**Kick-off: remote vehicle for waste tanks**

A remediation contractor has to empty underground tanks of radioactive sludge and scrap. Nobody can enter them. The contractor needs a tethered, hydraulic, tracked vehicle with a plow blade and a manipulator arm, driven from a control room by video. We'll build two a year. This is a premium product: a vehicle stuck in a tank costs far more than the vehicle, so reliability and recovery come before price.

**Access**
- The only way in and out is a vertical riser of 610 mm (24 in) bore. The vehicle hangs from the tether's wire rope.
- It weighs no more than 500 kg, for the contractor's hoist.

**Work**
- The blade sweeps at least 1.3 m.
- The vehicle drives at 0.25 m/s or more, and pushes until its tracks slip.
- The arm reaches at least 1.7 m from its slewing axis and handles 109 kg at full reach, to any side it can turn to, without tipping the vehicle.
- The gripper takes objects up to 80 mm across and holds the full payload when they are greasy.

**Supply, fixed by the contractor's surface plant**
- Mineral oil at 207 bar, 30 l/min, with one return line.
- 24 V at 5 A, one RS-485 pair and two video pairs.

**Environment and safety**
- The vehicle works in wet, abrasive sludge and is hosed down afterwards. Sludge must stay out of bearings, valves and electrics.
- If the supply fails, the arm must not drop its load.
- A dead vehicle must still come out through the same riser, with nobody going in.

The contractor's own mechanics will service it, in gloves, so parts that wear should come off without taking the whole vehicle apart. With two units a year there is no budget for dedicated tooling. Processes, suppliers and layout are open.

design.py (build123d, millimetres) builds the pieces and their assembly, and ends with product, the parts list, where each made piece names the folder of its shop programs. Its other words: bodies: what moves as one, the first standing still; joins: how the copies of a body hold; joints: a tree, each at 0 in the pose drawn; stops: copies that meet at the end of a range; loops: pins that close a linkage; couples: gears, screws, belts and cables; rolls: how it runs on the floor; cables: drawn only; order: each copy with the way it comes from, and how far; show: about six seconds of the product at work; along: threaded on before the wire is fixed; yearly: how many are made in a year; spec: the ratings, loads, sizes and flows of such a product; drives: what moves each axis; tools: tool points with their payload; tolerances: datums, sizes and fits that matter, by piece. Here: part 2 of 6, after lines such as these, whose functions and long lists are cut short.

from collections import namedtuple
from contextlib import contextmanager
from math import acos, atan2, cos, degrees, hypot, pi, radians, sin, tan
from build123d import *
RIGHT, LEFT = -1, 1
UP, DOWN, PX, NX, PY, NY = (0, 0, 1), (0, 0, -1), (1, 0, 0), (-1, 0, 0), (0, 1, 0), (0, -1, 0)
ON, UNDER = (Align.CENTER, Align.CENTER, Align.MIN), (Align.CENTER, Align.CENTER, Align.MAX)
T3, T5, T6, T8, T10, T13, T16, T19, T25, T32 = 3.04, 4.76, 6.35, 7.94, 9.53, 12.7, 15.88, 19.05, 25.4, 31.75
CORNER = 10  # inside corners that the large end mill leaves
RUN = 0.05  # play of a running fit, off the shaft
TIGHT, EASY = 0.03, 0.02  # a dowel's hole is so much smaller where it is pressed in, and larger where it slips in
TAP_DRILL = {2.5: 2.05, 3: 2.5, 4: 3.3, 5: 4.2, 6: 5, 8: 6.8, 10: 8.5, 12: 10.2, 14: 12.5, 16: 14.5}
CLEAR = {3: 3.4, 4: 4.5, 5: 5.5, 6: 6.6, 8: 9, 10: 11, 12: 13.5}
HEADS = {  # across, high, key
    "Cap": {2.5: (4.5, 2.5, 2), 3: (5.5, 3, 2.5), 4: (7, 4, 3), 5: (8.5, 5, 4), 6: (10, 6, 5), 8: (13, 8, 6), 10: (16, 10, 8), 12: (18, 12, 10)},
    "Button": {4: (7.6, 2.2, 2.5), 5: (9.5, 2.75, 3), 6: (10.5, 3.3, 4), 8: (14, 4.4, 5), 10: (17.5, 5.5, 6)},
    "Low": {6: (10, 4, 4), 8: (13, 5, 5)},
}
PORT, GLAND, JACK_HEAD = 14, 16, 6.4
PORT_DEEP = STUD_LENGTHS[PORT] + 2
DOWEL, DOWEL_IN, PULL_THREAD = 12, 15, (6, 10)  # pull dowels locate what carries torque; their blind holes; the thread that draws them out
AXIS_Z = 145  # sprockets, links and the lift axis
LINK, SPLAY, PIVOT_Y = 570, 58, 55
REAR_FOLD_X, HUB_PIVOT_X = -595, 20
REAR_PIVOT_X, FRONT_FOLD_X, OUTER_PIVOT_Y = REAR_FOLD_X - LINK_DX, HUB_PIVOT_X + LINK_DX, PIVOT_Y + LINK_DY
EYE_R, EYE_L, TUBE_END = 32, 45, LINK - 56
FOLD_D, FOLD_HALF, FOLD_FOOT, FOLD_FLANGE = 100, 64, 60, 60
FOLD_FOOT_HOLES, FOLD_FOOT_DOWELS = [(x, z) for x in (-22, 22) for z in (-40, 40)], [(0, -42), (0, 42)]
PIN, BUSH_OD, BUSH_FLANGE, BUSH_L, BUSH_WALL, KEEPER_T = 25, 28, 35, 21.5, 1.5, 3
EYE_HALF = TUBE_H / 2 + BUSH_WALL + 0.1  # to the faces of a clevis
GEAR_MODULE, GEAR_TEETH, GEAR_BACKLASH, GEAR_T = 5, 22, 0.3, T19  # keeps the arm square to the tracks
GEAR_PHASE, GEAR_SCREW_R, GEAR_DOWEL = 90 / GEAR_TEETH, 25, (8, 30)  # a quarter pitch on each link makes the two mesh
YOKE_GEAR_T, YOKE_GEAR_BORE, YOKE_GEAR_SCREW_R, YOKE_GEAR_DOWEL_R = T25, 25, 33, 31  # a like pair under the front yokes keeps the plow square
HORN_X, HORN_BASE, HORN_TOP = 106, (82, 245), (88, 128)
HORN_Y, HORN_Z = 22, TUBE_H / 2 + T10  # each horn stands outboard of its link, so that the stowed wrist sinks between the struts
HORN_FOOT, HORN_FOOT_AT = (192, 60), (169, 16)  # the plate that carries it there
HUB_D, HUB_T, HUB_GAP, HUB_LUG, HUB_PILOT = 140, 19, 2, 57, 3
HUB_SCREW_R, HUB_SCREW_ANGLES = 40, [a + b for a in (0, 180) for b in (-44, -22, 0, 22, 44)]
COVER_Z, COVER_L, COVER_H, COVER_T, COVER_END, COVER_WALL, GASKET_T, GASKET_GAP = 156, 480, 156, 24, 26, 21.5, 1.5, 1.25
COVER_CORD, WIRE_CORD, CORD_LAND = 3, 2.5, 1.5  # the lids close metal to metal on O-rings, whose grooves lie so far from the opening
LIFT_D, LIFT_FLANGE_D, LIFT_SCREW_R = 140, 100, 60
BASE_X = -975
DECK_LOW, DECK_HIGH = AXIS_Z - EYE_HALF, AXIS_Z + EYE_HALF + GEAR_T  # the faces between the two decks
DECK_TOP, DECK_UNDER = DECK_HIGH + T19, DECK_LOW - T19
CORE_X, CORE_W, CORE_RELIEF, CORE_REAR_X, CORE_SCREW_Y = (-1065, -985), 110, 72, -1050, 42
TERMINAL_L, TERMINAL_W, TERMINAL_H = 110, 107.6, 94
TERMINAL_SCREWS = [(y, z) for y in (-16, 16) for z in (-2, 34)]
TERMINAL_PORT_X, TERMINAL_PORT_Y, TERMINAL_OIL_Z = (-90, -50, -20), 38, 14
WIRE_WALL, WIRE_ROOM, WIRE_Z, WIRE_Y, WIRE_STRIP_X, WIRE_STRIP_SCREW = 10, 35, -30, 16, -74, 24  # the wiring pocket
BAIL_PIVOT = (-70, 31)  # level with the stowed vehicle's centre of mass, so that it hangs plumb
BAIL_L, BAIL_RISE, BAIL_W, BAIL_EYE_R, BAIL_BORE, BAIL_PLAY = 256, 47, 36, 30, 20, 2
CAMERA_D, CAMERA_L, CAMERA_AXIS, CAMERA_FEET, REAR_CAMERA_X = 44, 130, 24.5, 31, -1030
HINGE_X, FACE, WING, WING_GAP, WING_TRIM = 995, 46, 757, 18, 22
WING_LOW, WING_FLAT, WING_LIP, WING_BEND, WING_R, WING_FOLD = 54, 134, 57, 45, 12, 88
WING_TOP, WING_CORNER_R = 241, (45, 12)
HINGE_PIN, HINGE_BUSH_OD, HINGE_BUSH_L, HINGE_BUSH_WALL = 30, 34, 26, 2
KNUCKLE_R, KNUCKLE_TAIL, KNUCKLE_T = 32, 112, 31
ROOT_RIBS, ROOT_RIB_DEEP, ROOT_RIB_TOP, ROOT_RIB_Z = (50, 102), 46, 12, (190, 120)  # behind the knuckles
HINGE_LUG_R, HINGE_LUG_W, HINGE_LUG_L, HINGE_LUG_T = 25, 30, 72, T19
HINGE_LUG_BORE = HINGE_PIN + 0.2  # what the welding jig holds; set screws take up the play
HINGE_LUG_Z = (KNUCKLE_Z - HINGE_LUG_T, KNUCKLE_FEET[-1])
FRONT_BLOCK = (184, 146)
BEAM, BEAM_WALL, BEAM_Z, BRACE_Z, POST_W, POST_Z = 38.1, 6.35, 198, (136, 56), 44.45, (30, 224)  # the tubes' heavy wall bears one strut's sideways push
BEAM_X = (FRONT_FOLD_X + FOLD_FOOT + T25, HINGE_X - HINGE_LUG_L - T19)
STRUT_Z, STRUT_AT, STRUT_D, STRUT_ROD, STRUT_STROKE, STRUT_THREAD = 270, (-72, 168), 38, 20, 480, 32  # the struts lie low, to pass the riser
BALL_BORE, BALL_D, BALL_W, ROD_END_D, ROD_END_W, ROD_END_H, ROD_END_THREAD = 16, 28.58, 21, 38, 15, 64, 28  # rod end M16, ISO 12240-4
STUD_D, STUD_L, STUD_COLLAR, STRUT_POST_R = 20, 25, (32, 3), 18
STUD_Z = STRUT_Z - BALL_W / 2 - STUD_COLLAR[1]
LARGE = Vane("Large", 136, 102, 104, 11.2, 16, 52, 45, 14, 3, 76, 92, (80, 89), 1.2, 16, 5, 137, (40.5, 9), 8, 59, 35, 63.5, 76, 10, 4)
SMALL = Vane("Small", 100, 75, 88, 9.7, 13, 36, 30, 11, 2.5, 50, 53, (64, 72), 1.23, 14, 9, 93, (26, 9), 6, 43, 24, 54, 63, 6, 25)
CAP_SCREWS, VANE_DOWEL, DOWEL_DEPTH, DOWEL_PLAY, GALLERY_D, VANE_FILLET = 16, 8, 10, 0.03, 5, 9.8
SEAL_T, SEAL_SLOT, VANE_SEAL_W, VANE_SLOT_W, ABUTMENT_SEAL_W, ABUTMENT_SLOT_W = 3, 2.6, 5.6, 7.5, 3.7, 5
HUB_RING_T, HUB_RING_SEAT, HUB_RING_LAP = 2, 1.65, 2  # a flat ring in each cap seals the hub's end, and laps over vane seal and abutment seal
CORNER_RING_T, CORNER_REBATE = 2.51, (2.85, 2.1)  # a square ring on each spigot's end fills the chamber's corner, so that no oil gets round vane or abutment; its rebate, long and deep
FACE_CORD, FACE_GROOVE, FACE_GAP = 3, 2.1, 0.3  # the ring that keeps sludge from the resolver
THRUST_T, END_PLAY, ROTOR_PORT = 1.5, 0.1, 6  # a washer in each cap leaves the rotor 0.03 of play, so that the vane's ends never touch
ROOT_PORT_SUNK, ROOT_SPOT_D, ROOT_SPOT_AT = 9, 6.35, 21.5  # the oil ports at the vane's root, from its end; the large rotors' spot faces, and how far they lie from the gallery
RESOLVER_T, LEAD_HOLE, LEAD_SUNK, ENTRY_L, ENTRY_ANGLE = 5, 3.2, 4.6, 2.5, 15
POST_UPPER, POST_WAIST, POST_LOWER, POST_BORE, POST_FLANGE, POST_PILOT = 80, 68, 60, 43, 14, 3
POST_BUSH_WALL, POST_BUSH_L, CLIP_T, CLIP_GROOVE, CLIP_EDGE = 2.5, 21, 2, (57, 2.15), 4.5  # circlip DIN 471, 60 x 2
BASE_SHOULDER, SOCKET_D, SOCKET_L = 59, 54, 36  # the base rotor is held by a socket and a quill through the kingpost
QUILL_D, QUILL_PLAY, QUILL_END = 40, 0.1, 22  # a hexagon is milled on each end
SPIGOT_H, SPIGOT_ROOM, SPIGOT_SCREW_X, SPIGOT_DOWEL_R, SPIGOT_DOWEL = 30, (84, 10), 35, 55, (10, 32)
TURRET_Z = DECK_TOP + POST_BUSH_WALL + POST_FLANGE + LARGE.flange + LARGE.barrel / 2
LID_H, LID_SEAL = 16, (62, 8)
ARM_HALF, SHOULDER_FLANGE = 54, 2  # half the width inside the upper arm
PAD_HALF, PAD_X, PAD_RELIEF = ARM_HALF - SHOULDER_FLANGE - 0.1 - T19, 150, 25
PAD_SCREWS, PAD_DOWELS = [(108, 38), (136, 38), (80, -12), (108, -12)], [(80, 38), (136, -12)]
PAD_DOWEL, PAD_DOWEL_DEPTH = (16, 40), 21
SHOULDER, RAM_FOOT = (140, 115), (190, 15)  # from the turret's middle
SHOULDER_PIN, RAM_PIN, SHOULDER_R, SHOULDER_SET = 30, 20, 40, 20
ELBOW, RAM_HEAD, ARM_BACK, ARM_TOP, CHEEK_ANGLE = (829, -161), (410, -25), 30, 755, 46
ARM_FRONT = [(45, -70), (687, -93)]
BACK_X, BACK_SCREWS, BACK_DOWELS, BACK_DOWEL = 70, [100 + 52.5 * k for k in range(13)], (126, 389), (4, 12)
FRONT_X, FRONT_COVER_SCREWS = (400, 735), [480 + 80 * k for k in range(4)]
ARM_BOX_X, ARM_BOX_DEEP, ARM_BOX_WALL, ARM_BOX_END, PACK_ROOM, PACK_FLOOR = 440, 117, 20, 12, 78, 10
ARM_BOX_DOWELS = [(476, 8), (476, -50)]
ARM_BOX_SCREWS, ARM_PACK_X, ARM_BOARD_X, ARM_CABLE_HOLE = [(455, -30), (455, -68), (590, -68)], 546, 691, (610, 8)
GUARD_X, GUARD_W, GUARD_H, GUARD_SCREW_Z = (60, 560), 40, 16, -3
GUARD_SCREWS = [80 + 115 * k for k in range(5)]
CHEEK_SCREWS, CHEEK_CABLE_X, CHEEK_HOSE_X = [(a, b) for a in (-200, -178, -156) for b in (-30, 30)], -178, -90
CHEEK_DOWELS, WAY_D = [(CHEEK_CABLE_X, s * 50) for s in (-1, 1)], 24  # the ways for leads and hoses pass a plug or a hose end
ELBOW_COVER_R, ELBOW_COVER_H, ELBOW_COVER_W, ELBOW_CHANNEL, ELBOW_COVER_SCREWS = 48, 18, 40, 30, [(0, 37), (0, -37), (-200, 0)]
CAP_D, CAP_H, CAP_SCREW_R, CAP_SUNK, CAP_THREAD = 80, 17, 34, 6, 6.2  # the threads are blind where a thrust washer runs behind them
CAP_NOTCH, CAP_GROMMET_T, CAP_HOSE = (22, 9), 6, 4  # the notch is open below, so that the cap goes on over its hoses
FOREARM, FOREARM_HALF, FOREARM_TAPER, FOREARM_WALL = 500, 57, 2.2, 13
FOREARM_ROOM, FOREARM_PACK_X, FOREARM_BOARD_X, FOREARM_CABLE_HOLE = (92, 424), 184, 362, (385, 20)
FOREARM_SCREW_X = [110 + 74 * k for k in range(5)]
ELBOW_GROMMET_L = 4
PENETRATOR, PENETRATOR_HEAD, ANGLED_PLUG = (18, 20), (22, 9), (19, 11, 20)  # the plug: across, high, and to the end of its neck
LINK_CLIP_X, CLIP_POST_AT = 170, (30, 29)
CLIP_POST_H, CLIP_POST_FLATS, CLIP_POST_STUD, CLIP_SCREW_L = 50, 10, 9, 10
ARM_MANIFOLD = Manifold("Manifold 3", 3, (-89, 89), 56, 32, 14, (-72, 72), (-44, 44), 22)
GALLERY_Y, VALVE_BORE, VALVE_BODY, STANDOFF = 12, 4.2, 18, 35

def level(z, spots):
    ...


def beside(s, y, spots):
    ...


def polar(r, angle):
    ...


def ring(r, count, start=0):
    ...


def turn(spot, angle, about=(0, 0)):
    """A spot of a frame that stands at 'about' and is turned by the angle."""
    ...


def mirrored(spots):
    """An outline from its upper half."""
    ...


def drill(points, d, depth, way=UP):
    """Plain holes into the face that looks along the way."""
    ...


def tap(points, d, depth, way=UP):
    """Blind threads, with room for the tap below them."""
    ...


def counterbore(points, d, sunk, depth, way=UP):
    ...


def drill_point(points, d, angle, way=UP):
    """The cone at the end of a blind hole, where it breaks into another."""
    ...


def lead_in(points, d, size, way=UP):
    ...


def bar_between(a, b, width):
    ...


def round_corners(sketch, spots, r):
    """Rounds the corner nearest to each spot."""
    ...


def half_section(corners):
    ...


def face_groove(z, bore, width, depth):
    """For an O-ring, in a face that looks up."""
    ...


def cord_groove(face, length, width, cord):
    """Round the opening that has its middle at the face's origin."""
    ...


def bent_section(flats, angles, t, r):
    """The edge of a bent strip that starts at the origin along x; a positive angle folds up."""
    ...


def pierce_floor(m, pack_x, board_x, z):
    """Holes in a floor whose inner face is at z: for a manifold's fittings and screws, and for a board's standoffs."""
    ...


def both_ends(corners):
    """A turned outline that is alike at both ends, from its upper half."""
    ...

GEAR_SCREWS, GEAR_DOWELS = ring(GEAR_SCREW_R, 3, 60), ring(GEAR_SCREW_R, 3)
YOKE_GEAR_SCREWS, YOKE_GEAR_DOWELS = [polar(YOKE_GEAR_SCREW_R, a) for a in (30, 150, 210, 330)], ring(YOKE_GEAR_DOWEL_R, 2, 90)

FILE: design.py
def gear_outline():
    pitch_r = GEAR_MODULE * GEAR_TEETH / 2
    base, tip, root = pitch_r * cos(radians(20)), pitch_r + GEAR_MODULE, pitch_r - 1.25 * GEAR_MODULE
    involute = lambda r: degrees(tan(acos(base / r)) - acos(base / r))
    half = lambda r: degrees((pi * GEAR_MODULE - GEAR_BACKLASH) / 4 / pitch_r) + involute(pitch_r) - involute(r)
    radii = [base + (tip - base) * (k / 6) ** 1.5 for k in range(7)]
    with BuildSketch() as tooth:
        with BuildLine():
            for s in (-1, 1):
                Line((0, 0), polar(base, s * half(base)))
                Spline(*[polar(r, s * half(r)) for r in radii])
            ThreePointArc(polar(tip, -half(tip)), (tip, 0), polar(tip, half(tip)))
        make_face()
    with BuildSketch() as outline:
        Circle(root)
        with PolarLocations(0, GEAR_TEETH):
            add(tooth.sketch)
        fillet([v for v in outline.vertices() if hypot(v.X, v.Y) < root + 0.1], 0.48 * GEAR_MODULE)
    return outline.sketch


def make_link_gear():
    with BuildPart() as gear:
        extrude(gear_outline(), GEAR_T)
        drill([(0, 0, GEAR_T)], BUSH_OD, GEAR_T)
        lead_in([(0, 0, GEAR_T)], BUSH_OD, 1)
        counterbore(level(GEAR_T, [turn(spot, -GEAR_PHASE) for spot in GEAR_SCREWS]), 6, 6.5, GEAR_T)  # clear of the O-ring
        drill(level(GEAR_T, [turn(spot, -GEAR_PHASE) for spot in GEAR_DOWELS]), GEAR_DOWEL[0] + EASY, GEAR_T)
    return gear.part


def make_yoke_gear():
    """Comes off first when a front actuator is changed"""
    with BuildPart() as gear:
        extrude(gear_outline(), YOKE_GEAR_T)
        drill([(0, 0, YOKE_GEAR_T)], YOKE_GEAR_BORE, YOKE_GEAR_T)
        counterbore(level(YOKE_GEAR_T, [turn(spot, -GEAR_PHASE) for spot in YOKE_GEAR_SCREWS]), 8, 8.5, YOKE_GEAR_T)
        drill(level(YOKE_GEAR_T, [turn(spot, -GEAR_PHASE) for spot in YOKE_GEAR_DOWELS]), DOWEL + EASY, YOKE_GEAR_T)
    return gear.part


def make_strut_horn():
    with BuildPart() as horn:
        with BuildSketch() as outline:
            top = STUD_Z - AXIS_Z
            Polygon((HORN_BASE[0], HORN_Z), (HORN_BASE[1], HORN_Z), (HORN_BASE[1], HORN_Z + 8), (HORN_TOP[1], top), (HORN_TOP[0], top), align=None)
            round_corners(outline, [(x, top) for x in HORN_TOP], 6)
        extrude(amount=T32 / 2, both=True)
        drill([(145, HORN_Z + 26, T32 / 2)], 36, T32)
        drill([(HORN_X, top, 0)], STUD_D, STUD_L + 2, PY)
    return horn.part


def make_horn_foot():
    with BuildPart() as foot:
        with BuildSketch():
            RectangleRounded(*HORN_FOOT, 6)
        extrude(amount=T10)
    return foot.part


HUB_REACH = FOLD_FOOT - HUB_GAP  # from the hub's back to the link's pin
HUB_SCREWS = [polar(HUB_SCREW_R, a) for a in HUB_SCREW_ANGLES]


def make_lift_hub():
    with BuildPart() as hub:
        Cylinder(HUB_D / 2, HUB_T, align=ON)
        for y in (-EYE_HALF, HUB_LUG):
            with BuildSketch(Plane.XZ.offset(-y)):
                with Locations((HUB_PIVOT_X, HUB_REACH)):
                    Circle(EYE_R - 2)
                    Rectangle(2 * EYE_R - 4, HUB_REACH - 1, align=(Align.CENTER, Align.MAX))
            extrude(amount=HUB_LUG - EYE_HALF)
        Cylinder(HUB_D / 2, 2 * HUB_REACH, align=ON, mode=Mode.INTERSECT)
        drill([(HUB_PIVOT_X, HUB_LUG, HUB_REACH)], PIN, 2 * HUB_LUG, PY)
        drill([(0, 0, 0)], LIFT_FLANGE_D + 0.1, HUB_PILOT, DOWN)
        counterbore(level(HUB_T, HUB_SCREWS), 8, 5.5, HUB_T)
    return hub.part


# Headed pins: shank, grip, head; all but the hinge pin are tapped for a keeper
PINS = {
    "Rear pin": (PIN, DECK_TOP - 4 - DECK_LOW + T19, 32),
    "Hub pin": (PIN, 2 * HUB_LUG, 32),
    "Hinge pin": (HINGE_PIN, HINGE_LUG_Z[1] + HINGE_LUG_T - HINGE_LUG_Z[0], 34),
    "Cross pin": (RAM_PIN, 2 * (ARM_HALF + T10), 28),
}


def pin_outline(name):
    d, grip, head = PINS[name]
    r = (d - RUN) / 2
    return [(0, -grip), (r, -grip, 1), (r, 0), (head / 2, 0), (head / 2, 3.5, 0.5), (0, 3.5)]


def make_pin(name):
    with BuildPart() as pin:
        revolve(half_section(pin_outline(name)), Axis.Z)
        if name != "Hinge pin":
            tap([(0, 0, -PINS[name][1])], 8, 18, DOWN)
    return pin.part


def keeper_outline():
    return [(CLEAR[8] / 2, 0), (15, 0), (15, KEEPER_T, 0.5), (CLEAR[8] / 2, KEEPER_T)]


def make_keeper():
    with BuildPart() as keeper:
        revolve(half_section(keeper_outline()), Axis.Z)
    return keeper.part


REAR_PINS = [(REAR_PIVOT_X, s * PIVOT_Y) for s in (-1, 1)]
# The base spigot's rear screws go on through the core into the upper deck; its front ones end in the lower deck
SPIGOT_SCREWS = {s: [(s * SPIGOT_SCREW_X, k * CORE_SCREW_Y) for k in (-1, 1)] for s in (-1, 1)}
SPIGOT_DOWELS = ring(SPIGOT_DOWEL_R, 2, 90)
CORE_REAR_SCREWS = [(CORE_REAR_X, s * CORE_SCREW_Y) for s in (-1, 1)]
CORE_SCREWS = CORE_REAR_SCREWS + [(BASE_X + x, y) for x, y in SPIGOT_SCREWS[-1]]
POST_SEATS = {d: d + 2 * POST_BUSH_WALL for d in (POST_UPPER, POST_LOWER)}


def deck_outline():
    with BuildSketch() as outline:
        Polygon(*mirrored([(REAR_PIVOT_X + 40, 80), (REAR_PIVOT_X + 22, 112), (REAR_PIVOT_X - 35, 112), (CORE_X[0], CORE_W / 2 + 3)]), align=None)
        fillet(outline.vertices(), 8)
    return outline.sketch


def make_lower_deck():
    on_base = lambda spots: [(BASE_X + x, y, T19) for x, y in spots]
    with BuildPart() as deck:
        extrude(deck_outline(), T19)
        drill(level(T19, REAR_PINS), PIN, T19)
        drill(level(T19, CORE_SCREWS), CLEAR[12], T19)
        drill([(BASE_X, 0, T19)], POST_SEATS[POST_LOWER], T19)
        lead_in([(BASE_X, 0, 0)], POST_SEATS[POST_LOWER], 1, DOWN)
        drill(on_base(SPIGOT_SCREWS[1]), 12, T19)
        drill(on_base(SPIGOT_DOWELS), SPIGOT_DOWEL[0] - TIGHT, T19)
    return deck.part


def make_upper_deck():
    """The arm's mounting plate."""
    with BuildPart() as deck:
        extrude(deck_outline(), T19)
        drill(level(T19, REAR_PINS), PIN, T19)
        drill(level(T19, REAR_PINS), 34, 4)
        drill(level(T19, CORE_SCREWS), 12, T19)
        drill([(BASE_X, 0, T19)], POST_SEATS[POST_UPPER], T19)
        lead_in([(BASE_X, 0, T19)], POST_SEATS[POST_UPPER], 1)
    return deck.part


def make_rear_core():
    height = DECK_HIGH - DECK_LOW
    with BuildPart() as core:
        with Locations((sum(CORE_X) / 2, 0, 0)):
            Box(CORE_X[1] - CORE_X[0], CORE_W, height)
        drill([(BASE_X, 0, height / 2)], CORE_RELIEF, height)
        drill(level(height / 2, CORE_SCREWS), CLEAR[12], height)
        tap([(CORE_X[0], y, z) for y, z in TERMINAL_SCREWS], 10, 24, NX)
        tap([(REAR_CAMERA_X, CORE_W / 2, z) for z in (-CAMERA_FEET, CAMERA_FEET)], 5, 12, PY)
    return core.part


WIRE_LID_SCREWS = [(-TERMINAL_L / 2 + a * (TERMINAL_L / 2 - 6), b * (TERMINAL_W / 2 - 6)) for a in (-1, 1) for b in (-1, 1)]
WIRE_CEILING = WIRE_ROOM - TERMINAL_H / 2
# Branch sockets: right and left valve box, arm, rear camera
SOCKETS = [((TERMINAL_PORT_X[1], s * TERMINAL_W / 2, WIRE_Z), (0, s, 0)) for s in (RIGHT, LEFT)] + [((-TERMINAL_L, s * WIRE_Y, WIRE_Z), NX) for s in (RIGHT, LEFT)]
WIRE_OPENING, WIRE_FACE = (TERMINAL_L - 2 * WIRE_WALL, TERMINAL_W - 2 * WIRE_WALL), Plane((-TERMINAL_L / 2, 0, -TERMINAL_H / 2), PX, DOWN)


def make_termination():
    """Splits the tether's pressure, return and wires between the two valve boxes and the arm."""
    rear, top = -TERMINAL_L, TERMINAL_H / 2
    with BuildPart() as block:
        Box(TERMINAL_L, TERMINAL_W, TERMINAL_H, align=(Align.MAX, Align.CENTER, Align.CENTER))
        with BuildSketch(WIRE_FACE):
            RectangleRounded(*WIRE_OPENING, CORNER)
        extrude(amount=-WIRE_ROOM, mode=Mode.SUBTRACT)
        cord_groove(WIRE_FACE, *WIRE_OPENING, WIRE_CORD)
        drill([(rear, y, z) for y, z in TERMINAL_SCREWS], CLEAR[10], TERMINAL_L, NX)
        for s in (-1, 1):
            inlet = [(rear, s * TERMINAL_PORT_Y, TERMINAL_OIL_Z)]
            outlets = [(x, s * TERMINAL_PORT_Y, top) for x in TERMINAL_PORT_X]
            drill(inlet, TAP_DRILL[PORT], TERMINAL_L + TERMINAL_PORT_X[-1] + 6, NX)
            drill(inlet, PORT, PORT_DEEP, NX)
            drill(outlets, 9, top - TERMINAL_OIL_Z)
            tap(outlets, PORT, PORT_DEEP)
            tap([(BAIL_PIVOT[0], s * TERMINAL_W / 2, BAIL_PIVOT[1])], 12, 20, (0, s, 0))
            tap([(WIRE_STRIP_X, s * WIRE_STRIP_SCREW, WIRE_CEILING)], 2.5, 7, DOWN)
        for point, way in SOCKETS:
            drill([point], GLAND, WIRE_WALL, way)
        drill([(TERMINAL_PORT_X[1], 0, top)], 13, top - WIRE_CEILING)
        tap([(TERMINAL_PORT_X[1], 0, top)], GLAND, 12)
        tap(level(-top, WIRE_LID_SCREWS), 4, 11, DOWN)
    return block.part


def make_wire_lid():
    with BuildPart() as lid:
        Box(TERMINAL_L, TERMINAL_W, T6, align=(Align.MAX, Align.CENTER, Align.MIN))
        drill(level(T6, WIRE_LID_SCREWS), CLEAR[4], T6)
    return lid.part


def make_bail_bar():
    """The vehicle hangs from the pin between two of these."""
    with BuildPart() as bar:
        with BuildSketch() as outline:
            bar_between((0, 0), (BAIL_L, 0), BAIL_W)
            with Locations((BAIL_L, 0)):
                Circle(BAIL_EYE_R)
            round_corners(outline, [(BAIL_L - BAIL_EYE_R, s * BAIL_W / 2) for s in (-1, 1)], 20)
        extrude(amount=T10)
        drill([(0, 0, T10)], BAIL_BORE, T10)
        drill([(BAIL_L, 0, T10)], RAM_PIN, T10)
    return bar.part


SLEEVE_L = ARM_HALF + T10 + 0.8 - TERMINAL_W / 2
BAIL_SLEEVE = [(6.25, 0), ((BAIL_BORE - BAIL_PLAY) / 2, 0, 0.5), ((BAIL_BORE - BAIL_PLAY) / 2, SLEEVE_L), (14, SLEEVE_L), (14, SLEEVE_L + 3, 0.5), (6.25, SLEEVE_L + 3)]
BAIL_SPACER = both_ends([(14, ARM_HALF, 0.5), (RAM_PIN / 2 + 0.25, ARM_HALF)])


def make_bail_sleeve():
    """Is screwed tight to the termination; a bail bar swings loosely on it."""
    with BuildPart() as sleeve:
        revolve(half_section(BAIL_SLEEVE), Axis.Z)
    return sleeve.part


def make_bail_spacer():
    with BuildPart() as spacer:
        revolve(half_section(BAIL_SPACER), Axis.Z)
    return spacer.part


# ---------------------------------------------------------------- plow

FRONT_SCREWS, FRONT_DOWELS = ([(s * PIVOT_Y + y, z) for s in (-1, 1) for y, z in spots] for spots in (FOLD_FOOT_HOLES, FOLD_FOOT_DOWELS))
BRACE_SLOPE = degrees(atan2(BRACE_Z[0] - BRACE_Z[1], BEAM_X[1] - BEAM_X[0]))
BEAM_L = BEAM_X[1] - BEAM_X[0]
BRACE_L = BEAM_L / cos(radians(BRACE_SLOPE))


def make_front_block():
    with BuildPart() as block:
        with BuildSketch():
            RectangleRounded(*FRONT_BLOCK, 6)
        extrude(amount=T25)
        counterbore(level(T25, FRONT_SCREWS), 10, 10.5, T25)
        drill(level(T25, FRONT_DOWELS), DOWEL - TIGHT, T25)
    return block.part


def beam_section():
    with BuildSketch(Plane.YZ) as section:
        RectangleRounded(BEAM, BEAM, 1.5 * BEAM_WALL)
        RectangleRounded(BEAM - 2 * BEAM_WALL, BEAM - 2 * BEAM_WALL, 0.5 * BEAM_WALL, mode=Mode.SUBTRACT)
    return section.sketch


def make_push_beam():
    with BuildPart() as beam:
        extrude(beam_section(), BEAM_L, dir=PX)
    return beam.part


def make_push_brace():
    across = (cos(radians(BRACE_SLOPE)), 0, sin(radians(BRACE_SLOPE)))
    with BuildPart() as brace:
        extrude(beam_section(), 2 * BRACE_L, dir=PX, both=True)
        split(bisect_by=Plane((0, 0, 0), z_dir=across))
        split(bisect_by=Plane((BRACE_L, 0, 0), z_dir=across), keep=Keep.BOTTOM)
    return brace.part


def make_hinge_post():
    with BuildPart() as post:
        Box(T19, POST_W, POST_Z[1] - POST_Z[0], align=(Align.MIN, Align.CENTER, Align.MIN))
    return post.part


def make_hinge_lug():
    with BuildPart() as lug:
        with BuildSketch() as outline:
            Circle(HINGE_LUG_R)
            Rectangle(HINGE_LUG_L, HINGE_LUG_W, align=(Align.MAX, Align.CENTER))
            round_corners(outline, [(-HINGE_LUG_R, s * HINGE_LUG_W / 2) for s in (-1, 1)], CORNER)
        extrude(amount=HINGE_LUG_T)
        drill([(0, 0, HINGE_LUG_T)], HINGE_LUG_BORE, HINGE_LUG_T)
        drill([(HINGE_LUG_R, 0, HINGE_LUG_T / 2)], 6, HINGE_LUG_R, PX)
    return lug.part


WING_ARC = (WING_R + T6) * sin(radians(WING_BEND)), (WING_R + T6) * (1 - cos(radians(WING_BEND)))  # what a bend adds along and across


def wing_trims(side, top):
    """The corners cut off a lip: x along the wing, y out from the bend, upward on the top lip and downward on the other."""
    way, tip = 1 if top else -1, (WING - WING_TRIM, WING_LIP)
    outer = [(WING + 1, 0), (WING, 0), tip, (WING - 100, WING_LIP), (WING - 100, WING_LIP + 1), (WING + 1, WING_LIP + 1)]
    inner = [(0, 0), (WING_GAP, 0), (WING_GAP, 25), (2, WING_LIP), (0, WING_LIP + 1)]
    with BuildSketch() as trims:
        for trim in [outer] if top else [outer, inner]:
            Polygon(*[(side * x, way * y) for x, y in trim[:: -side * way]], align=None)
        round_corners(trims, [(side * tip[0], way * tip[1])], WING_CORNER_R[top])
    return trims.sketch


def make_wing(side):
    """x along the blade, y up it, z forward; the flat middle starts at y = 0."""
    strip = bent_section([WING_LIP, WING_FLAT, WING_LIP], [WING_BEND] * 2, T6, WING_R)
    edge = turn((-WING_LIP, 0), -WING_BEND, (-WING_ARC[0], WING_ARC[1]))
    with BuildPart() as wing:
        extrude(Plane.YZ.offset(side * 2) * Location(edge, -WING_BEND) * strip, WING - 2, dir=(side, 0, 0))
        for top, way in ((False, -1), (True, 1)):
            lip = Plane((0, WING_FLAT * top + way * WING_ARC[0], WING_ARC[1]), PX, (0, -way * sin(radians(WING_BEND)), cos(radians(WING_BEND))))
            extrude(lip * wing_trims(side, top), 2 * T6, both=True, mode=Mode.SUBTRACT)
        with Locations((0, -WING_ARC[0], 0)):  # room for the hinge lugs and the pin
            Box(2 * WING_GAP, 2 * WING_FLAT, 4 * FACE, align=(Align.CENTER, Align.MIN, Align.CENTER), mode=Mode.SUBTRACT)
    return wing.part


def make_knuckle():
    """y runs along its wing."""
    tail = (-FACE + 6, KNUCKLE_TAIL)
    touch = polar(KNUCKLE_R, degrees(atan2(tail[1], tail[0]) - acos(KNUCKLE_R / hypot(*tail))))
    with BuildPart() as knuckle:
        with BuildSketch() as outline:
            Circle(KNUCKLE_R)
            Polygon((0, 0), touch, tail, (-FACE, KNUCKLE_TAIL), (-FACE, WING_GAP + 6), align=None)
            round_corners(outline, [(-KNUCKLE_R, WING_GAP)], CORNER)
        extrude(amount=KNUCKLE_T / 2, both=True)
        drill([(0, 0, KNUCKLE_T / 2)], HINGE_BUSH_OD, KNUCKLE_T)
        for s in (-1, 1):
            lead_in([(0, 0, s * KNUCKLE_T / 2)], HINGE_BUSH_OD, 1, (0, 0, s))
    return knuckle.part


def lip_back(z):
    """x of the top lip's back at this height, from the hinge."""
    return -FACE - T6 + WING_ARC[1] + (z - WING_LOW - WING_FLAT - WING_ARC[0]) * tan(radians(WING_BEND))


def make_wing_gusset():
    front, (x, y) = lip_back(WING_TOP - T6), STRUT_AT
    with BuildPart() as gusset:
        with BuildSketch() as outline:
            Polygon((front, WING_GAP + 8), (front, 2 * y - 10), (front - 6, 2 * y - 10), (x - 32, y), (front - 6, WING_GAP + 8), align=None)
            round_corners(outline, [(x - 32, y)], 40)
        extrude(amount=T6)
        drill([(x, y, T6)], 2 * STRUT_POST_R + 0.2, T6)
    return gusset.part


def make_wing_rib():
    """Under the gusset, along the wing's back"""
    top, back, foot, notch = WING_TOP - T6, -FACE - T6, STUD_Z - POST_H, STRUT_AT[0] + STRUT_POST_R + 1
    with BuildPart() as rib:
        with BuildSketch():
            with BuildLine():
                bend = (back + WING_ARC[1], WING_LOW + WING_FLAT + WING_ARC[0])
                Polyline(bend, (lip_back(top - 6), top - 6), (lip_back(top - 6), top), (notch, top), (notch, foot), (STRUT_AT[0] - 20, foot),
                         (back - 12, WING_LOW + 10), (back, WING_LOW + 10), (back, WING_LOW + WING_FLAT))
                RadiusArc((back, WING_LOW + WING_FLAT), bend, WING_R + T6)
            make_face()
        extrude(amount=T6 / 2, both=True)
    return rib.part


def make_root_rib():
    """Behind the knuckles; it brings the strut's push down to them from the gusset"""
    top, back = WING_TOP - T6, -FACE - T6
    with BuildPart() as rib:
        with BuildSketch() as outline:
            with BuildLine():
                bend, heel = (back + WING_ARC[1], WING_LOW + WING_FLAT + WING_ARC[0]), [(back - ROOT_RIB_DEEP, z) for z in ROOT_RIB_Z]
                Polyline(bend, (lip_back(top - 6), top - 6), (lip_back(top - 6), top), (back - ROOT_RIB_TOP, top), *heel, (back - 12, WING_LOW + 2), (back, WING_LOW + 2), (back, WING_LOW + WING_FLAT))
                RadiusArc((back, WING_LOW + WING_FLAT), bend, WING_R + T6)
            make_face()
            round_corners(outline, heel, 30)
        extrude(amount=T10 / 2, both=True)
    return rib.part


POST_H = STUD_L + 1  # it stands through the gusset, on the rib
STRUT_POST = [(STUD_D / 2, 0), (STRUT_POST_R, 0, 1), (STRUT_POST_R, POST_H, 3), (STUD_D / 2, POST_H, 0.5)]
STUD_TOP = STUD_COLLAR[1] + BALL_W - 0.2  # short of the ball's face, which the keeper clamps

STRUT_STUD = [(0, -STUD_L), ((STUD_D + 0.04) / 2, -STUD_L, 1), ((STUD_D + 0.04) / 2, 0), (STUD_COLLAR[0] / 2, 0), (STUD_COLLAR[0] / 2, STUD_COLLAR[1], 0.5),
              ((BALL_BORE - 0.02) / 2, STUD_COLLAR[1]), ((BALL_BORE - 0.02) / 2, STUD_TOP, 0.5), (0, STUD_TOP)]


def make_strut_post():
    with BuildPart() as post:
        revolve(half_section(STRUT_POST), Axis.Z)
    return post.part


def make_strut_stud():
    """Is pressed into horn or post, and takes a strut's load in bending."""
    with BuildPart() as stud_part:
        revolve(half_section(STRUT_STUD), Axis.Z)
        tap([(0, 0, STUD_TOP)], 8, 15)
    return stud_part.part


# ---------------------------------------------------------------- vane drives; x points to the abutment of a cap and to the vane of a rotor


def chamber(v):
    return v.barrel - 2 * v.spigot


def cap_screws(v):
    return ring(v.screw_r, CAP_SCREWS, 180 / CAP_SCREWS)


def dowels(v):
    return [(v.dowel_at[0], s * v.dowel_at[1]) for s in (-1, 1)]


def groove(cord):
    """Width and depth of the groove for an O-ring of this cord."""
    return {3: (4, 2.4), 2.5: (3.15, 2)}[cord]


def journal_ring_seat(v):
    """Where the ring round the journal lies, from the cap's seat."""
    return HUB_RING_SEAT + v.bush + 0.5 + groove(v.cord)[0] / 2 - v.spigot


def journal_ring_bore(v):
    return round(v.journal + 2 * groove(v.cord)[1] - 2 * v.cord)


def corner_seat(v):
    """Across the floor of the corner ring's rebate."""
    return v.bore - 2 * CORNER_REBATE[1]


def dowel_length(v):
    return chamber(v) + 2 * DOWEL_DEPTH - 2


def cap_outline(v):
    """The rebate's edge lies in the chamber's end face and stays sharp; the lead-in is in the barrel."""
    (width, depth), inner = groove(v.cord), journal_ring_seat(v)
    rebate, shoulder = corner_seat(v) / 2, CORNER_REBATE[0] - v.spigot
    spigot, journal, seat, lap = (v.bore - RUN) / 2, v.journal / 2 + 0.1, v.journal / 2 + 2, v.hub / 2 + HUB_RING_LAP
    ring_floor, recess_floor = HUB_RING_SEAT - v.spigot, v.flange - RESOLVER_T
    return [(seat, ring_floor, 0.5), (lap, ring_floor), (lap, -v.spigot), (rebate, -v.spigot), (rebate, shoulder), (spigot, shoulder),
            (spigot, 0), (v.outside / 2, 0, 0.5), (v.outside / 2, v.flange, 0.5), (v.recess / 2, v.flange, 0.5),
            (v.recess / 2, recess_floor), (journal, recess_floor), (journal, inner + width / 2), (v.journal / 2 + depth, inner + width / 2), (v.journal / 2 + depth, inner - width / 2),
            (journal, inner - width / 2), (journal, ring_floor + v.bush), (seat, ring_floor + v.bush)]


def make_end_cap(v):
    with BuildPart() as cap:
        revolve(half_section(cap_outline(v)), Axis.Z)
        counterbore(level(v.flange, cap_screws(v)), v.screw, HEADS["Low"][v.screw][1] + 0.3, v.flange)
        drill(level(-v.spigot, dowels(v)), VANE_DOWEL, DOWEL_DEPTH, DOWN)
        face_groove(v.flange, v.face_ring, groove(FACE_CORD)[0], FACE_GROOVE)
        face_groove(v.flange, v.thrust[0] - 0.2, (v.thrust[1] - v.thrust[0]) / 2 + 0.2, v.thrust_seat)
        drill([(v.outside / 2, 0, v.flange - LEAD_SUNK)], LEAD_HOLE, (v.outside - v.recess) / 2 + 1.5, PX)  # the resolver's lead is potted in here
        drill_point([(v.recess / 2 - 1.5, 0, v.flange - LEAD_SUNK)], LEAD_HOLE, 118, PX)
    return cap.part


def thrust_outline(v):
    bore, outside = v.thrust
    return [(bore / 2, 0), (outside / 2, 0), (outside / 2, THRUST_T), (bore / 2, THRUST_T)]


def make_thrust_washer(v):
    """Bears on the cheek or plate that the rotor carries."""
    with BuildPart() as washer:
        revolve(half_section(thrust_outline(v)), Axis.Z)
    return washer.part


# Size, and where the upper and the lower journal end; a hexagon takes the rest
ROTORS = {"Large rotor": (LARGE, LARGE.shoulder, LARGE.shoulder), "Base rotor": (LARGE, LARGE.end, BASE_SHOULDER), "Small rotor": (SMALL, SMALL.shoulder, SMALL.shoulder)}
ENTRY_DROP = ENTRY_L * tan(radians(ENTRY_ANGLE))


def rotor_outline(name, r):
    """The turned blank, r across the vane; each journal ends in a cone that leads the O-rings on."""
    v, *shoulders = ROTORS[name]
    half, journal, ends = chamber(v) / 2 - END_PLAY, (v.journal - RUN) / 2, []
    for s, shoulder in zip((1, -1), shoulders):
        stub = [(journal - ENTRY_DROP, v.end)] * (shoulder < v.end)
        corners = [(r, half), (journal, half), (journal, shoulder - ENTRY_L), (journal - ENTRY_DROP, shoulder), *stub, (0, v.end)]
        ends += [(x, s * z) for x, z in corners[::s]]
    return ends


def seal_root(v):
    """The seal's slot ends next to the journal, under the hub ring."""
    return v.journal / 2 + 0.5 + VANE_SLOT_W / 2


def root_port(v, s, along):
    """A point of an oil port at the vane's root, so far from its gallery, and the way that the port looks."""
    return (*turn((along, 0), s * v.port, (0, s * v.gallery)), chamber(v) / 2 - END_PLAY - ROOT_PORT_SUNK), (*polar(1, s * v.port), 0)


def make_rotor(name):
    v, *shoulders = ROTORS[name]
    half, reach = chamber(v) / 2 - END_PLAY, v.bore / 2 - RUN
    with BuildPart() as rotor:
        with BuildSketch() as section:
            Rectangle(v.bore, v.vane, align=(Align.MIN, Align.CENTER))
            Circle(reach, mode=Mode.INTERSECT)
            Circle(v.hub / 2)
            round_corners(section, [(v.hub / 2, s * v.vane / 2) for s in (-1, 1)], VANE_FILLET)
        extrude(amount=half, both=True)
        revolve(half_section(rotor_outline(name, v.hub / 2 - 1)), Axis.Z)
        for s, shoulder in zip((1, -1), shoulders):
            if shoulder < v.end:
                with BuildSketch(Plane.XY.offset(s * shoulder)):
                    Circle(v.journal)
                    RegularPolygon((v.hexagon - RUN) / 2, 6, major_radius=False, mode=Mode.SUBTRACT)
                extrude(amount=s * v.journal, mode=Mode.SUBTRACT)
            # Oil comes out at the vane's root, which the abutment never passes
            gallery = (0, s * v.gallery)
            tap([(*gallery, v.end)], ROTOR_PORT, 8)
            drill([(*gallery, v.end)], GALLERY_D, v.end - half + 12)
            mouth, way = root_port(v, s, 0.7 * v.hub)
            drill([mouth], VALVE_BORE, 0.7 * v.hub, way)
            if v is LARGE:  # its ports meet the fillet aslant
                drill([mouth], ROOT_SPOT_D, 0.7 * v.hub - ROOT_SPOT_AT, way)
            with BuildSketch(Plane.XY.offset(s * half)):
                SlotCenterPoint((v.bore / 2, 0), (seal_root(v), 0), VANE_SLOT_W)
            extrude(amount=-s * (SEAL_SLOT + RUN - END_PLAY), mode=Mode.SUBTRACT)
        with Locations((v.bore / 2, 0, 0)):
            Box(2 * SEAL_SLOT, VANE_SLOT_W, 2 * half, mode=Mode.SUBTRACT)
    return rotor.part


def abutment_core(v):
    """What the seal's slot leaves: its middle, its length along the radius, and along the axis."""
    return (v.bore + v.hub) / 4, (v.bore - v.hub) / 2 - 2 * SEAL_SLOT, chamber(v) - 2 * (RUN + SEAL_SLOT)


def make_abutment(v):
    """Its flanks are the vane's stops."""
    half, (middle, deep, long) = chamber(v) / 2 - RUN, abutment_core(v)
    flank = lambda along: turn((along, -v.vane / 2), 180 - v.stop)
    past_fillet = ((v.hub / 2 + VANE_FILLET) ** 2 - (v.vane / 2 + VANE_FILLET) ** 2) ** 0.5 + 0.5
    with BuildPart() as abutment:
        with BuildSketch():
            Polygon(*mirrored([(v.bore, v.bore), flank(v.bore), flank(past_fillet), ((v.hub**2 / 4 - v.tip**2) ** 0.5, v.tip)]), align=None)
            Circle((v.bore - RUN) / 2, mode=Mode.INTERSECT)
            Circle(v.hub / 2 + RUN, mode=Mode.SUBTRACT)
        extrude(amount=half, both=True)
        drill(level(half, dowels(v)), VANE_DOWEL + DOWEL_PLAY, 2 * half)
        with BuildSketch(Plane.XZ):
            with Locations((middle, 0)):
                Rectangle(v.bore, v.barrel)
                Rectangle(deep, long, mode=Mode.SUBTRACT)
        extrude(amount=ABUTMENT_SLOT_W / 2, both=True, mode=Mode.SUBTRACT)
    return abutment.part


def make_vane_seal(v):
    """A U that lies round the tip and both ends of the vane; a button on each leg fills the slot's end."""
    length, width = v.bore / 2 - SEAL_SLOT - seal_root(v), chamber(v) - 2 * (RUN + SEAL_SLOT)
    with BuildPart() as seal:
        with BuildSketch():
            Rectangle(length + SEAL_T, width + 2 * SEAL_T, align=(Align.MIN, Align.CENTER))
            Rectangle(length, width, align=(Align.MIN, Align.CENTER), mode=Mode.SUBTRACT)
        extrude(amount=VANE_SEAL_W / 2, both=True)
        with Locations(*[(0, s * (width + SEAL_T) / 2, 0) for s in (-1, 1)]):
            Cylinder(VANE_SLOT_W / 2 - RUN, SEAL_T, rotation=(90, 0, 0))
    return seal.part


def make_abutment_seal(v):
    """A closed frame: it seals on the hub, on both caps and on the bore."""
    _, deep, long = abutment_core(v)
    with BuildPart() as seal:
        with BuildSketch():
            Rectangle(deep + 2 * SEAL_T, long + 2 * SEAL_T)
            Rectangle(deep, long, mode=Mode.SUBTRACT)
        extrude(amount=ABUTMENT_SEAL_W / 2, both=True)
    return seal.part


def bore_barrel(v, centre=(0, 0), heading=0):
    """The chamber of a vane drive, and the threads for its two caps."""
    drill([(*centre, v.barrel / 2)], v.bore, v.barrel)
    for s in (-1, 1):
        lead_in([(*centre, s * v.barrel / 2)], v.bore, 1, (0, 0, s))
        tap(level(s * v.barrel / 2, [turn(spot, heading, centre) for spot in cap_screws(v)]), v.screw, 2.5 * v.screw, (0, 0, s))


def hexagon_hole(v, t):
    with BuildSketch() as hexagon:
        RegularPolygon(v.hexagon / 2, 6, major_radius=False)
    extrude(hexagon.sketch, t, mode=Mode.SUBTRACT)


# ---------------------------------------------------------------- arm

POST_TOP = TURRET_Z - LARGE.barrel / 2 - LARGE.flange
POST_CLIP = DECK_UNDER - POST_BUSH_WALL - 0.1 - POST_TOP  # the groove's upper wall, from the flange's top
POST_END, POST_CAVE = POST_CLIP - CLIP_GROOVE[1] - CLIP_EDGE, (SOCKET_D + 2, -33)
KINGPOST = [(POST_CAVE[0] / 2, POST_PILOT, 0.5), ((LARGE.recess - RUN) / 2, POST_PILOT, 0.5), ((LARGE.recess - RUN) / 2, 0), (LARGE.outside / 2, 0, 0.5), (LARGE.outside / 2, -POST_FLANGE, 0.5),
            ((POST_UPPER - RUN) / 2, -POST_FLANGE), ((POST_UPPER - RUN) / 2, DECK_HIGH - POST_TOP, 1), (POST_WAIST / 2, DECK_HIGH - POST_TOP), (POST_WAIST / 2, DECK_LOW + 2 - POST_TOP, 1),
            ((POST_LOWER - RUN) / 2, DECK_LOW + 2 - POST_TOP), ((POST_LOWER - RUN) / 2, POST_CLIP), (CLIP_GROOVE[0] / 2, POST_CLIP), (CLIP_GROOVE[0] / 2, POST_CLIP - CLIP_GROOVE[1]),
            ((POST_LOWER - RUN) / 2, POST_CLIP - CLIP_GROOVE[1]), ((POST_LOWER - RUN) / 2, POST_END, 1), (POST_BORE / 2, POST_END, 0.5),
            (POST_BORE / 2, POST_CAVE[1] - (POST_CAVE[0] - POST_BORE) / 2), (POST_CAVE[0] / 2, POST_CAVE[1])]
SOCKET = [(LARGE.hexagon / 2 - 0.5, 0), (SOCKET_D / 2, 0, 1), (SOCKET_D / 2, SOCKET_L, 1), (LARGE.hexagon / 2 - 0.5, SOCKET_L)]
SPIGOT = [(LARGE.hexagon / 2 - 0.5, 0), (LARGE.outside / 2, 0, 2), (LARGE.outside / 2, SPIGOT_H, 0.5), (SPIGOT_ROOM[0] / 2, SPIGOT_H, 0.5),
          (SPIGOT_ROOM[0] / 2, SPIGOT_H - SPIGOT_ROOM[1]), (LARGE.hexagon / 2 - 0.5, SPIGOT_H - SPIGOT_ROOM[1])]
QUILL_L = TURRET_Z - LARGE.end - 0.5 - (DECK_UNDER - SPIGOT_H)
QUILL_FLATS = LARGE.hexagon - QUILL_PLAY
QUILL = [(0, 0), (QUILL_D / 2, 0, 2), (QUILL_D / 2, QUILL_L, 2), (0, QUILL_L)]


def make_kingpost():
    """Takes the arm's tilting moment to two bushes, one in each deck"""
    with BuildPart() as post:
        revolve(half_section(KINGPOST), Axis.Z)
        counterbore(level(-POST_FLANGE, cap_screws(LARGE)), 8, 8.5, POST_FLANGE, DOWN)
    return post.part


def make_base_socket():
    with BuildPart() as socket:
        revolve(half_section(SOCKET), Axis.Z)
        hexagon_hole(LARGE, SOCKET_L)
    return socket.part


def make_base_quill():
    with BuildPart() as quill:
        revolve(half_section(QUILL), Axis.Z)
        with BuildSketch(Plane.XY, Plane.XY.offset(QUILL_L - QUILL_END)):
            Circle(QUILL_D)
            RegularPolygon(QUILL_FLATS / 2, 6, major_radius=False, mode=Mode.SUBTRACT)
        extrude(amount=QUILL_END, mode=Mode.SUBTRACT)
    return quill.part


def make_base_spigot():
    """Under the lower deck; it holds the base rotor still"""
    with BuildPart() as spigot:
        revolve(half_section(SPIGOT), Axis.Z)
        hexagon_hole(LARGE, SPIGOT_H)
        counterbore(level(0, SPIGOT_SCREWS[-1] + SPIGOT_SCREWS[1]), 12, 12.5, SPIGOT_H, DOWN)
        drill(level(SPIGOT_H, SPIGOT_DOWELS), SPIGOT_DOWEL[0] + EASY, SPIGOT_H)
    return spigot.part


def make_turret():
    half = LARGE.barrel / 2
    with BuildPart() as turret:
        with BuildSketch(Plane.XY.offset(PAD_RELIEF - half)) as outline:
            Circle(LARGE.outside / 2)
            Rectangle(PAD_X, 2 * PAD_HALF, align=(Align.MIN, Align.CENTER))
            round_corners(outline, [(LARGE.outside / 2, s * PAD_HALF) for s in (-1, 1)], CORNER)
        extrude(amount=LARGE.barrel - PAD_RELIEF)
        Cylinder(LARGE.outside / 2, LARGE.barrel)
        bore_barrel(LARGE)
        for s in (-1, 1):
            tap([(x, s * PAD_HALF, z) for x, z in PAD_SCREWS], 12, 24, (0, s, 0))
            drill([(x, s * PAD_HALF, z) for x, z in PAD_DOWELS], PAD_DOWEL[0] - TIGHT, PAD_DOWEL_DEPTH + 1, (0, s, 0))
    return turret.part


LID = [(LID_SEAL[0] / 2, FACE_GAP, 0.5), (LARGE.bore / 2 - 1, FACE_GAP), (LARGE.bore / 2 - 1, 0), (LARGE.outside / 2, 0, 0.5), (LARGE.outside / 2, LID_H, 1.5), (LARGE.journal / 2 + 1, LID_H, 1),
       (LARGE.journal / 2 + 1, FACE_GAP + LID_SEAL[1]), (LID_SEAL[0] / 2, FACE_GAP + LID_SEAL[1])]


def make_turret_lid():
    with BuildPart() as lid:
        revolve(half_section(LID), Axis.Z)
        counterbore(level(LID_H, cap_screws(LARGE)), 8, 8.5, LID_H)
        tap([(*CLIP_POST_AT, LID_H)], 6, CLIP_POST_STUD + 0.5)  # for the hose clip's post
    return lid.part


def make_shoulder_plate(side):
    """z is outward; the two plates are mirror images."""
    (sx, sz), (bx, bz) = SHOULDER, RAM_FOOT
    with BuildPart() as plate:
        with BuildSketch(Plane.XY if side == RIGHT else Plane.XY.rotated((180, 0, 0)).offset(-T19)) as outline:
            corners = [(67, -27), (bx - 60, -27), (bx + 21, bz - 18), (bx + 21, bz + 14), (sx + 30, sz + 28), (sx - 22, sz + 28), (67, 54)]
            Polygon(*corners, align=None)
            round_corners(outline, corners[1:-1], 20)
        extrude(amount=T19)
        face = lambda spots: [(x, -side * z, T19) for x, z in spots]
        counterbore(face(PAD_SCREWS), 12, 12.5, T19)
        drill(face(PAD_DOWELS), PAD_DOWEL[0] + EASY, T19)
        drill(face([SHOULDER]), SHOULDER_PIN, T19)
        drill(face([RAM_FOOT]), RAM_PIN, T19)
        x, z = turn((45, 0), SHOULDER_SET, SHOULDER)
        drill([(x, -side * z, T19 / 2)], 6, 45, (*polar(1, -side * SHOULDER_SET), 0))
        drill([(bx + 21, -side * bz, T19 / 2)], 6, 21, PX)
    return plate.part


# Plain pins: across and long
SHAFTS = {
    "Shoulder pin": (SHOULDER_PIN - RUN, 2 * (ARM_HALF + T10 + RESOLVER_T + 1)),
    "Ram pin": (RAM_PIN - RUN, 2 * (PAD_HALF + T19)),
}


def shaft_outline(name):
    d, length = SHAFTS[name]
    return both_ends([(d / 2, length / 2, 1), (0, length / 2)])


def make_shaft(name):
    with BuildPart() as shaft:
        revolve(half_section(shaft_outline(name)), Axis.Z)
    return shaft.part


def on_cheek(spots):
    """Spots of the elbow cheek, in the upper arm's frame."""
    return [turn(spot, -CHEEK_ANGLE, ELBOW) for spot in spots]


def make_arm_plate():
    with BuildPart() as plate:
        with BuildSketch() as outline:
            Polygon((0, -SHOULDER_R + 2), *ARM_FRONT, (ARM_TOP, ARM_FRONT[1][1]), (ARM_TOP, ARM_BACK), (0, ARM_BACK), align=None)
            Circle(SHOULDER_R)
            round_corners(outline, [ARM_FRONT[0], (SHOULDER_R, ARM_BACK)], 20)
        extrude(amount=T10)
        drill([(0, 0, T10)], SHOULDER_PIN + 4, T10)
        drill(level(T10, ring(CAP_SCREW_R, 3, 180)), 4, T10)
        drill(level(T10, [RAM_HEAD]), RAM_PIN, T10)
        drill(level(T10, ARM_BOX_SCREWS), CLEAR[8], T10)
        drill(level(T10, ARM_BOX_DOWELS), DOWEL - TIGHT, T10)
        drill(level(T10, on_cheek(CHEEK_SCREWS)), CLEAR[10], T10)
        drill(level(T10, on_cheek(CHEEK_DOWELS)), DOWEL + EASY, T10)
        drill(level(T10, [ARM_CABLE_HOLE]), PENETRATOR[0] + 0.5, T10)
        drill(level(T10, on_cheek([(CHEEK_CABLE_X, 0)])), WAY_D, T10)
        drill([(x, GUARD_SCREW_Z, T10) for x in GUARD_SCREWS], 5, T10)
        tap([(x, ARM_BACK, T10 / 2) for x in BACK_SCREWS], 5, 10, PY)
        drill([(x, ARM_BACK, T10 / 2) for x in BACK_DOWELS], BACK_DOWEL[0] - EASY, BACK_DOWEL[1] - T5 + 1, PY)
    return plate.part


ARM_BOX_ENDS = [(ARM_BOX_X + ARM_BOX_END / 2, 0), (ARM_TOP - ARM_BOX_END / 2, 0)]
ARM_RIM, ARM_FLOOR = ARM_BACK - GASKET_GAP, ARM_BACK - GASKET_GAP - PACK_ROOM
FRONT_COVER_HOLES = [(x, s * (ARM_HALF - ARM_BOX_WALL / 2)) for x in FRONT_COVER_SCREWS for s in (-1, 1)]
ARM_PENETRATORS = [ARM_CABLE_HOLE, *on_cheek([(CHEEK_CABLE_X, 0)])]


def make_arm_back():
    with BuildPart() as back:
        with BuildSketch():
            with Locations(((BACK_X + ARM_TOP) / 2, 0)):
                RectangleRounded(ARM_TOP - BACK_X, 2 * (ARM_HALF + T10 + 1), 4)
        extrude(amount=T5)
        drill([(x, s * (ARM_HALF + T10 / 2), T5) for x in BACK_SCREWS for s in (-1, 1)], CLEAR[5], T5)
        drill([(x, s * (ARM_HALF + T10 / 2), T5) for x in BACK_DOWELS for s in (-1, 1)], BACK_DOWEL[0] + EASY, T5)
        drill(level(T5, ARM_BOX_ENDS), CLEAR[5], T5)
    return back.part


def make_arm_front():
    """Covers the hoses between the arm's plates, from the ram's head to the elbow."""
    with BuildPart() as front:
        with BuildSketch():
            with Locations((sum(FRONT_X) / 2, 0)):
                RectangleRounded(FRONT_X[1] - FRONT_X[0], 2 * ARM_HALF - 1, 4)
        extrude(amount=T3)
        drill(level(T3, FRONT_COVER_HOLES), CLEAR[5], T3)
    return front.part


def arm_room():
    with BuildSketch() as room:
        with Locations(((ARM_BOX_X + ARM_TOP) / 2, 0)):
            RectangleRounded(ARM_TOP - ARM_BOX_X - 2 * ARM_BOX_END, 2 * (ARM_HALF - ARM_BOX_WALL), CORNER)
    return room.sketch


def make_arm_box():
    """Spaces the arm's plates. The valves of base, shoulder and elbow are sealed in it; their hoses lie in a channel in its front"""
    length, front = ARM_TOP - ARM_BOX_X, ARM_BACK - ARM_BOX_DEEP
    with BuildPart() as box:
        with Locations((ARM_BOX_X, 0, front)):
            Box(length, 2 * ARM_HALF, ARM_RIM - front, align=(Align.MIN, Align.CENTER, Align.MIN))
            Box(length, 2 * (ARM_HALF - ARM_BOX_WALL), ARM_FLOOR - PACK_FLOOR - front, align=(Align.MIN, Align.CENTER, Align.MIN), mode=Mode.SUBTRACT)
        extrude(Pos(0, 0, ARM_FLOOR) * arm_room(), PACK_ROOM, mode=Mode.SUBTRACT)
        pierce_floor(ARM_MANIFOLD, ARM_PACK_X, ARM_BOARD_X, ARM_FLOOR)
        tap(level(ARM_RIM, ARM_BOX_ENDS), 5, 12)
        tap(level(front, FRONT_COVER_HOLES), 5, 8.5, DOWN)
        drill(beside(RIGHT, ARM_HALF, ARM_PENETRATORS), PENETRATOR[0], ARM_BOX_WALL, NY)
        for s in (-1, 1):
            tap(beside(s, ARM_HALF, ARM_BOX_SCREWS), 8, 12.5, (0, s, 0))
            drill(beside(s, ARM_HALF, ARM_BOX_DOWELS + on_cheek(CHEEK_DOWELS)), DOWEL + EASY, DOWEL_IN, (0, s, 0))
            drill(beside(s, ARM_HALF, on_cheek(CHEEK_SCREWS)), 10, 15.1, (0, s, 0))
            drill(beside(s, ARM_HALF, on_cheek(CHEEK_SCREWS)), TAP_DRILL[10], 17.5, (0, s, 0))  # stays short of the sealed room
    return box.part


def make_arm_gasket():
    with BuildPart() as gasket:
        with Locations((ARM_BOX_X, 0, 0)):
            Box(ARM_TOP - ARM_BOX_X, 2 * ARM_HALF - 1, GASKET_T, align=(Align.MIN, Align.CENTER, Align.MIN))
        extrude(arm_room(), GASKET_T, mode=Mode.SUBTRACT)
        drill(level(GASKET_T, ARM_BOX_ENDS), CLEAR[5], GASKET_T)
    return gasket.part


def make_hose_guard():
    length = GUARD_X[1] - GUARD_X[0]
    with BuildPart() as guard:
        with Locations((GUARD_X[0], ARM_BACK, 0)):
            Box(length, GUARD_W, GUARD_H, align=(Align.MIN, Align.MAX, Align.MIN))
        with Locations((GUARD_X[0], ARM_BACK - 3, 0)):
            Box(length, 23, GUARD_H - 4, align=(Align.MIN, Align.MAX, Align.MIN), mode=Mode.SUBTRACT)
        counterbore([(x, GUARD_SCREW_Z, GUARD_H) for x in GUARD_SCREWS], 5, 5, GUARD_H)
    return guard.part


def make_elbow_cheek():
    r = LARGE.outside / 2
    with BuildPart() as cheek:
        with BuildSketch():
            Polygon((0, r), (-182, r), (-222, 28), (-222, -42), (-170, -r), (0, -r), align=None)
            Circle(r)
        extrude(amount=T13)
        hexagon_hole(LARGE, T13)
        drill(level(T13, CHEEK_SCREWS), CLEAR[10], T13)
        drill(level(T13, CHEEK_DOWELS), DOWEL - TIGHT, T13)
        drill([(x, 0, T13) for x in (CHEEK_CABLE_X, CHEEK_HOSE_X)], WAY_D, T13)
        drill(level(T13, ELBOW_COVER_SCREWS), 5, T13)
    return cheek.part


def make_elbow_cover():
    with BuildPart() as cover:
        with BuildSketch() as outline:
            Circle(ELBOW_COVER_R)
            SlotCenterPoint((-96, 0), (0, 0), ELBOW_COVER_W)
            round_corners(outline, [(-ELBOW_COVER_R, s * ELBOW_COVER_W / 2) for s in (-1, 1)], CORNER)
        extrude(amount=ELBOW_COVER_H)
        with BuildSketch():
            Circle(ELBOW_COVER_R - 18)
            SlotCenterPoint(((CHEEK_CABLE_X + 2) / 2, 0), (0, 0), ELBOW_CHANNEL)
        extrude(amount=ELBOW_COVER_H - 4, mode=Mode.SUBTRACT)
        counterbore(level(ELBOW_COVER_H, ELBOW_COVER_SCREWS), 5, 5, ELBOW_COVER_H)
        drill([(0, 0, ELBOW_COVER_H)], WAY_D, ELBOW_GROMMET_L)
    return cover.part


SHAFT_CAP = [(SMALL.recess / 2, 0, 0.5), (CAP_D / 2, 0, 0.5), (CAP_D / 2, CAP_H, 1), (0, CAP_H), (0, CAP_H - 3), (SMALL.recess / 2, CAP_H - 3)]


def make_shaft_cap(notched=False):
    with BuildPart() as cap:
        revolve(half_section(SHAFT_CAP), Axis.Z)
        counterbore(level(CAP_H, ring(CAP_SCREW_R, 3)), 4, CAP_SUNK, CAP_H)
        if notched:
            Box(CAP_D, *CAP_NOTCH, align=(Align.MAX, Align.CENTER, Align.MIN), mode=Mode.SUBTRACT)
    return cap.part


def make_cap_grommet():
    """A little larger than its notch; y is up from the cheek, and a slit lets each hose in from below."""
    wide, high = CAP_NOTCH
    with BuildPart() as grommet:
        with BuildSketch():
            Rectangle(wide + 0.3, high + 0.3, align=(Align.CENTER, Align.MIN))
            with Locations(*[(s * SMALL.gallery, CAP_HOSE) for s in (-1, 1)]):
                Circle(CAP_HOSE / 2, mode=Mode.SUBTRACT)
                Rectangle(0.5, CAP_HOSE, align=(Align.CENTER, Align.MAX), mode=Mode.SUBTRACT)
        extrude(amount=CAP_GROMMET_T)
    return grommet.part


def forearm_half(x):
    return FOREARM_HALF - (x - FOREARM_ROOM[0]) * tan(radians(FOREARM_TAPER))


def forearm_outline(x0, x1, inset):
    return mirrored([(x, forearm_half(x) - inset) for x in (x1, x0)])


FOREARM_SCREWS = [(x, s * (forearm_half(x) - FOREARM_WALL / 2)) for x in FOREARM_SCREW_X for s in (-1, 1)] + [(x + s * FOREARM_WALL / 2, 0) for x, s in zip(FOREARM_ROOM, (-1, 1))]
FOREARM_FLOOR = SMALL.barrel / 2 - PACK_ROOM
FOREARM_TOP, FOREARM_UNDER = ((*polar(1, s * (90 - FOREARM_TAPER)), 0) for s in (1, -1))
FOREARM_ENTRIES = {s: ((FOREARM_CABLE_HOLE[0], s * forearm_half(FOREARM_CABLE_HOLE[0]), FOREARM_CABLE_HOLE[1]), way) for s, way in ((1, FOREARM_TOP), (-1, FOREARM_UNDER))}


def forearm_room():
    with BuildSketch() as room:
        Polygon(*forearm_outline(*FOREARM_ROOM, FOREARM_WALL), align=None)
        fillet(room.vertices(), CORNER)
    return room.sketch
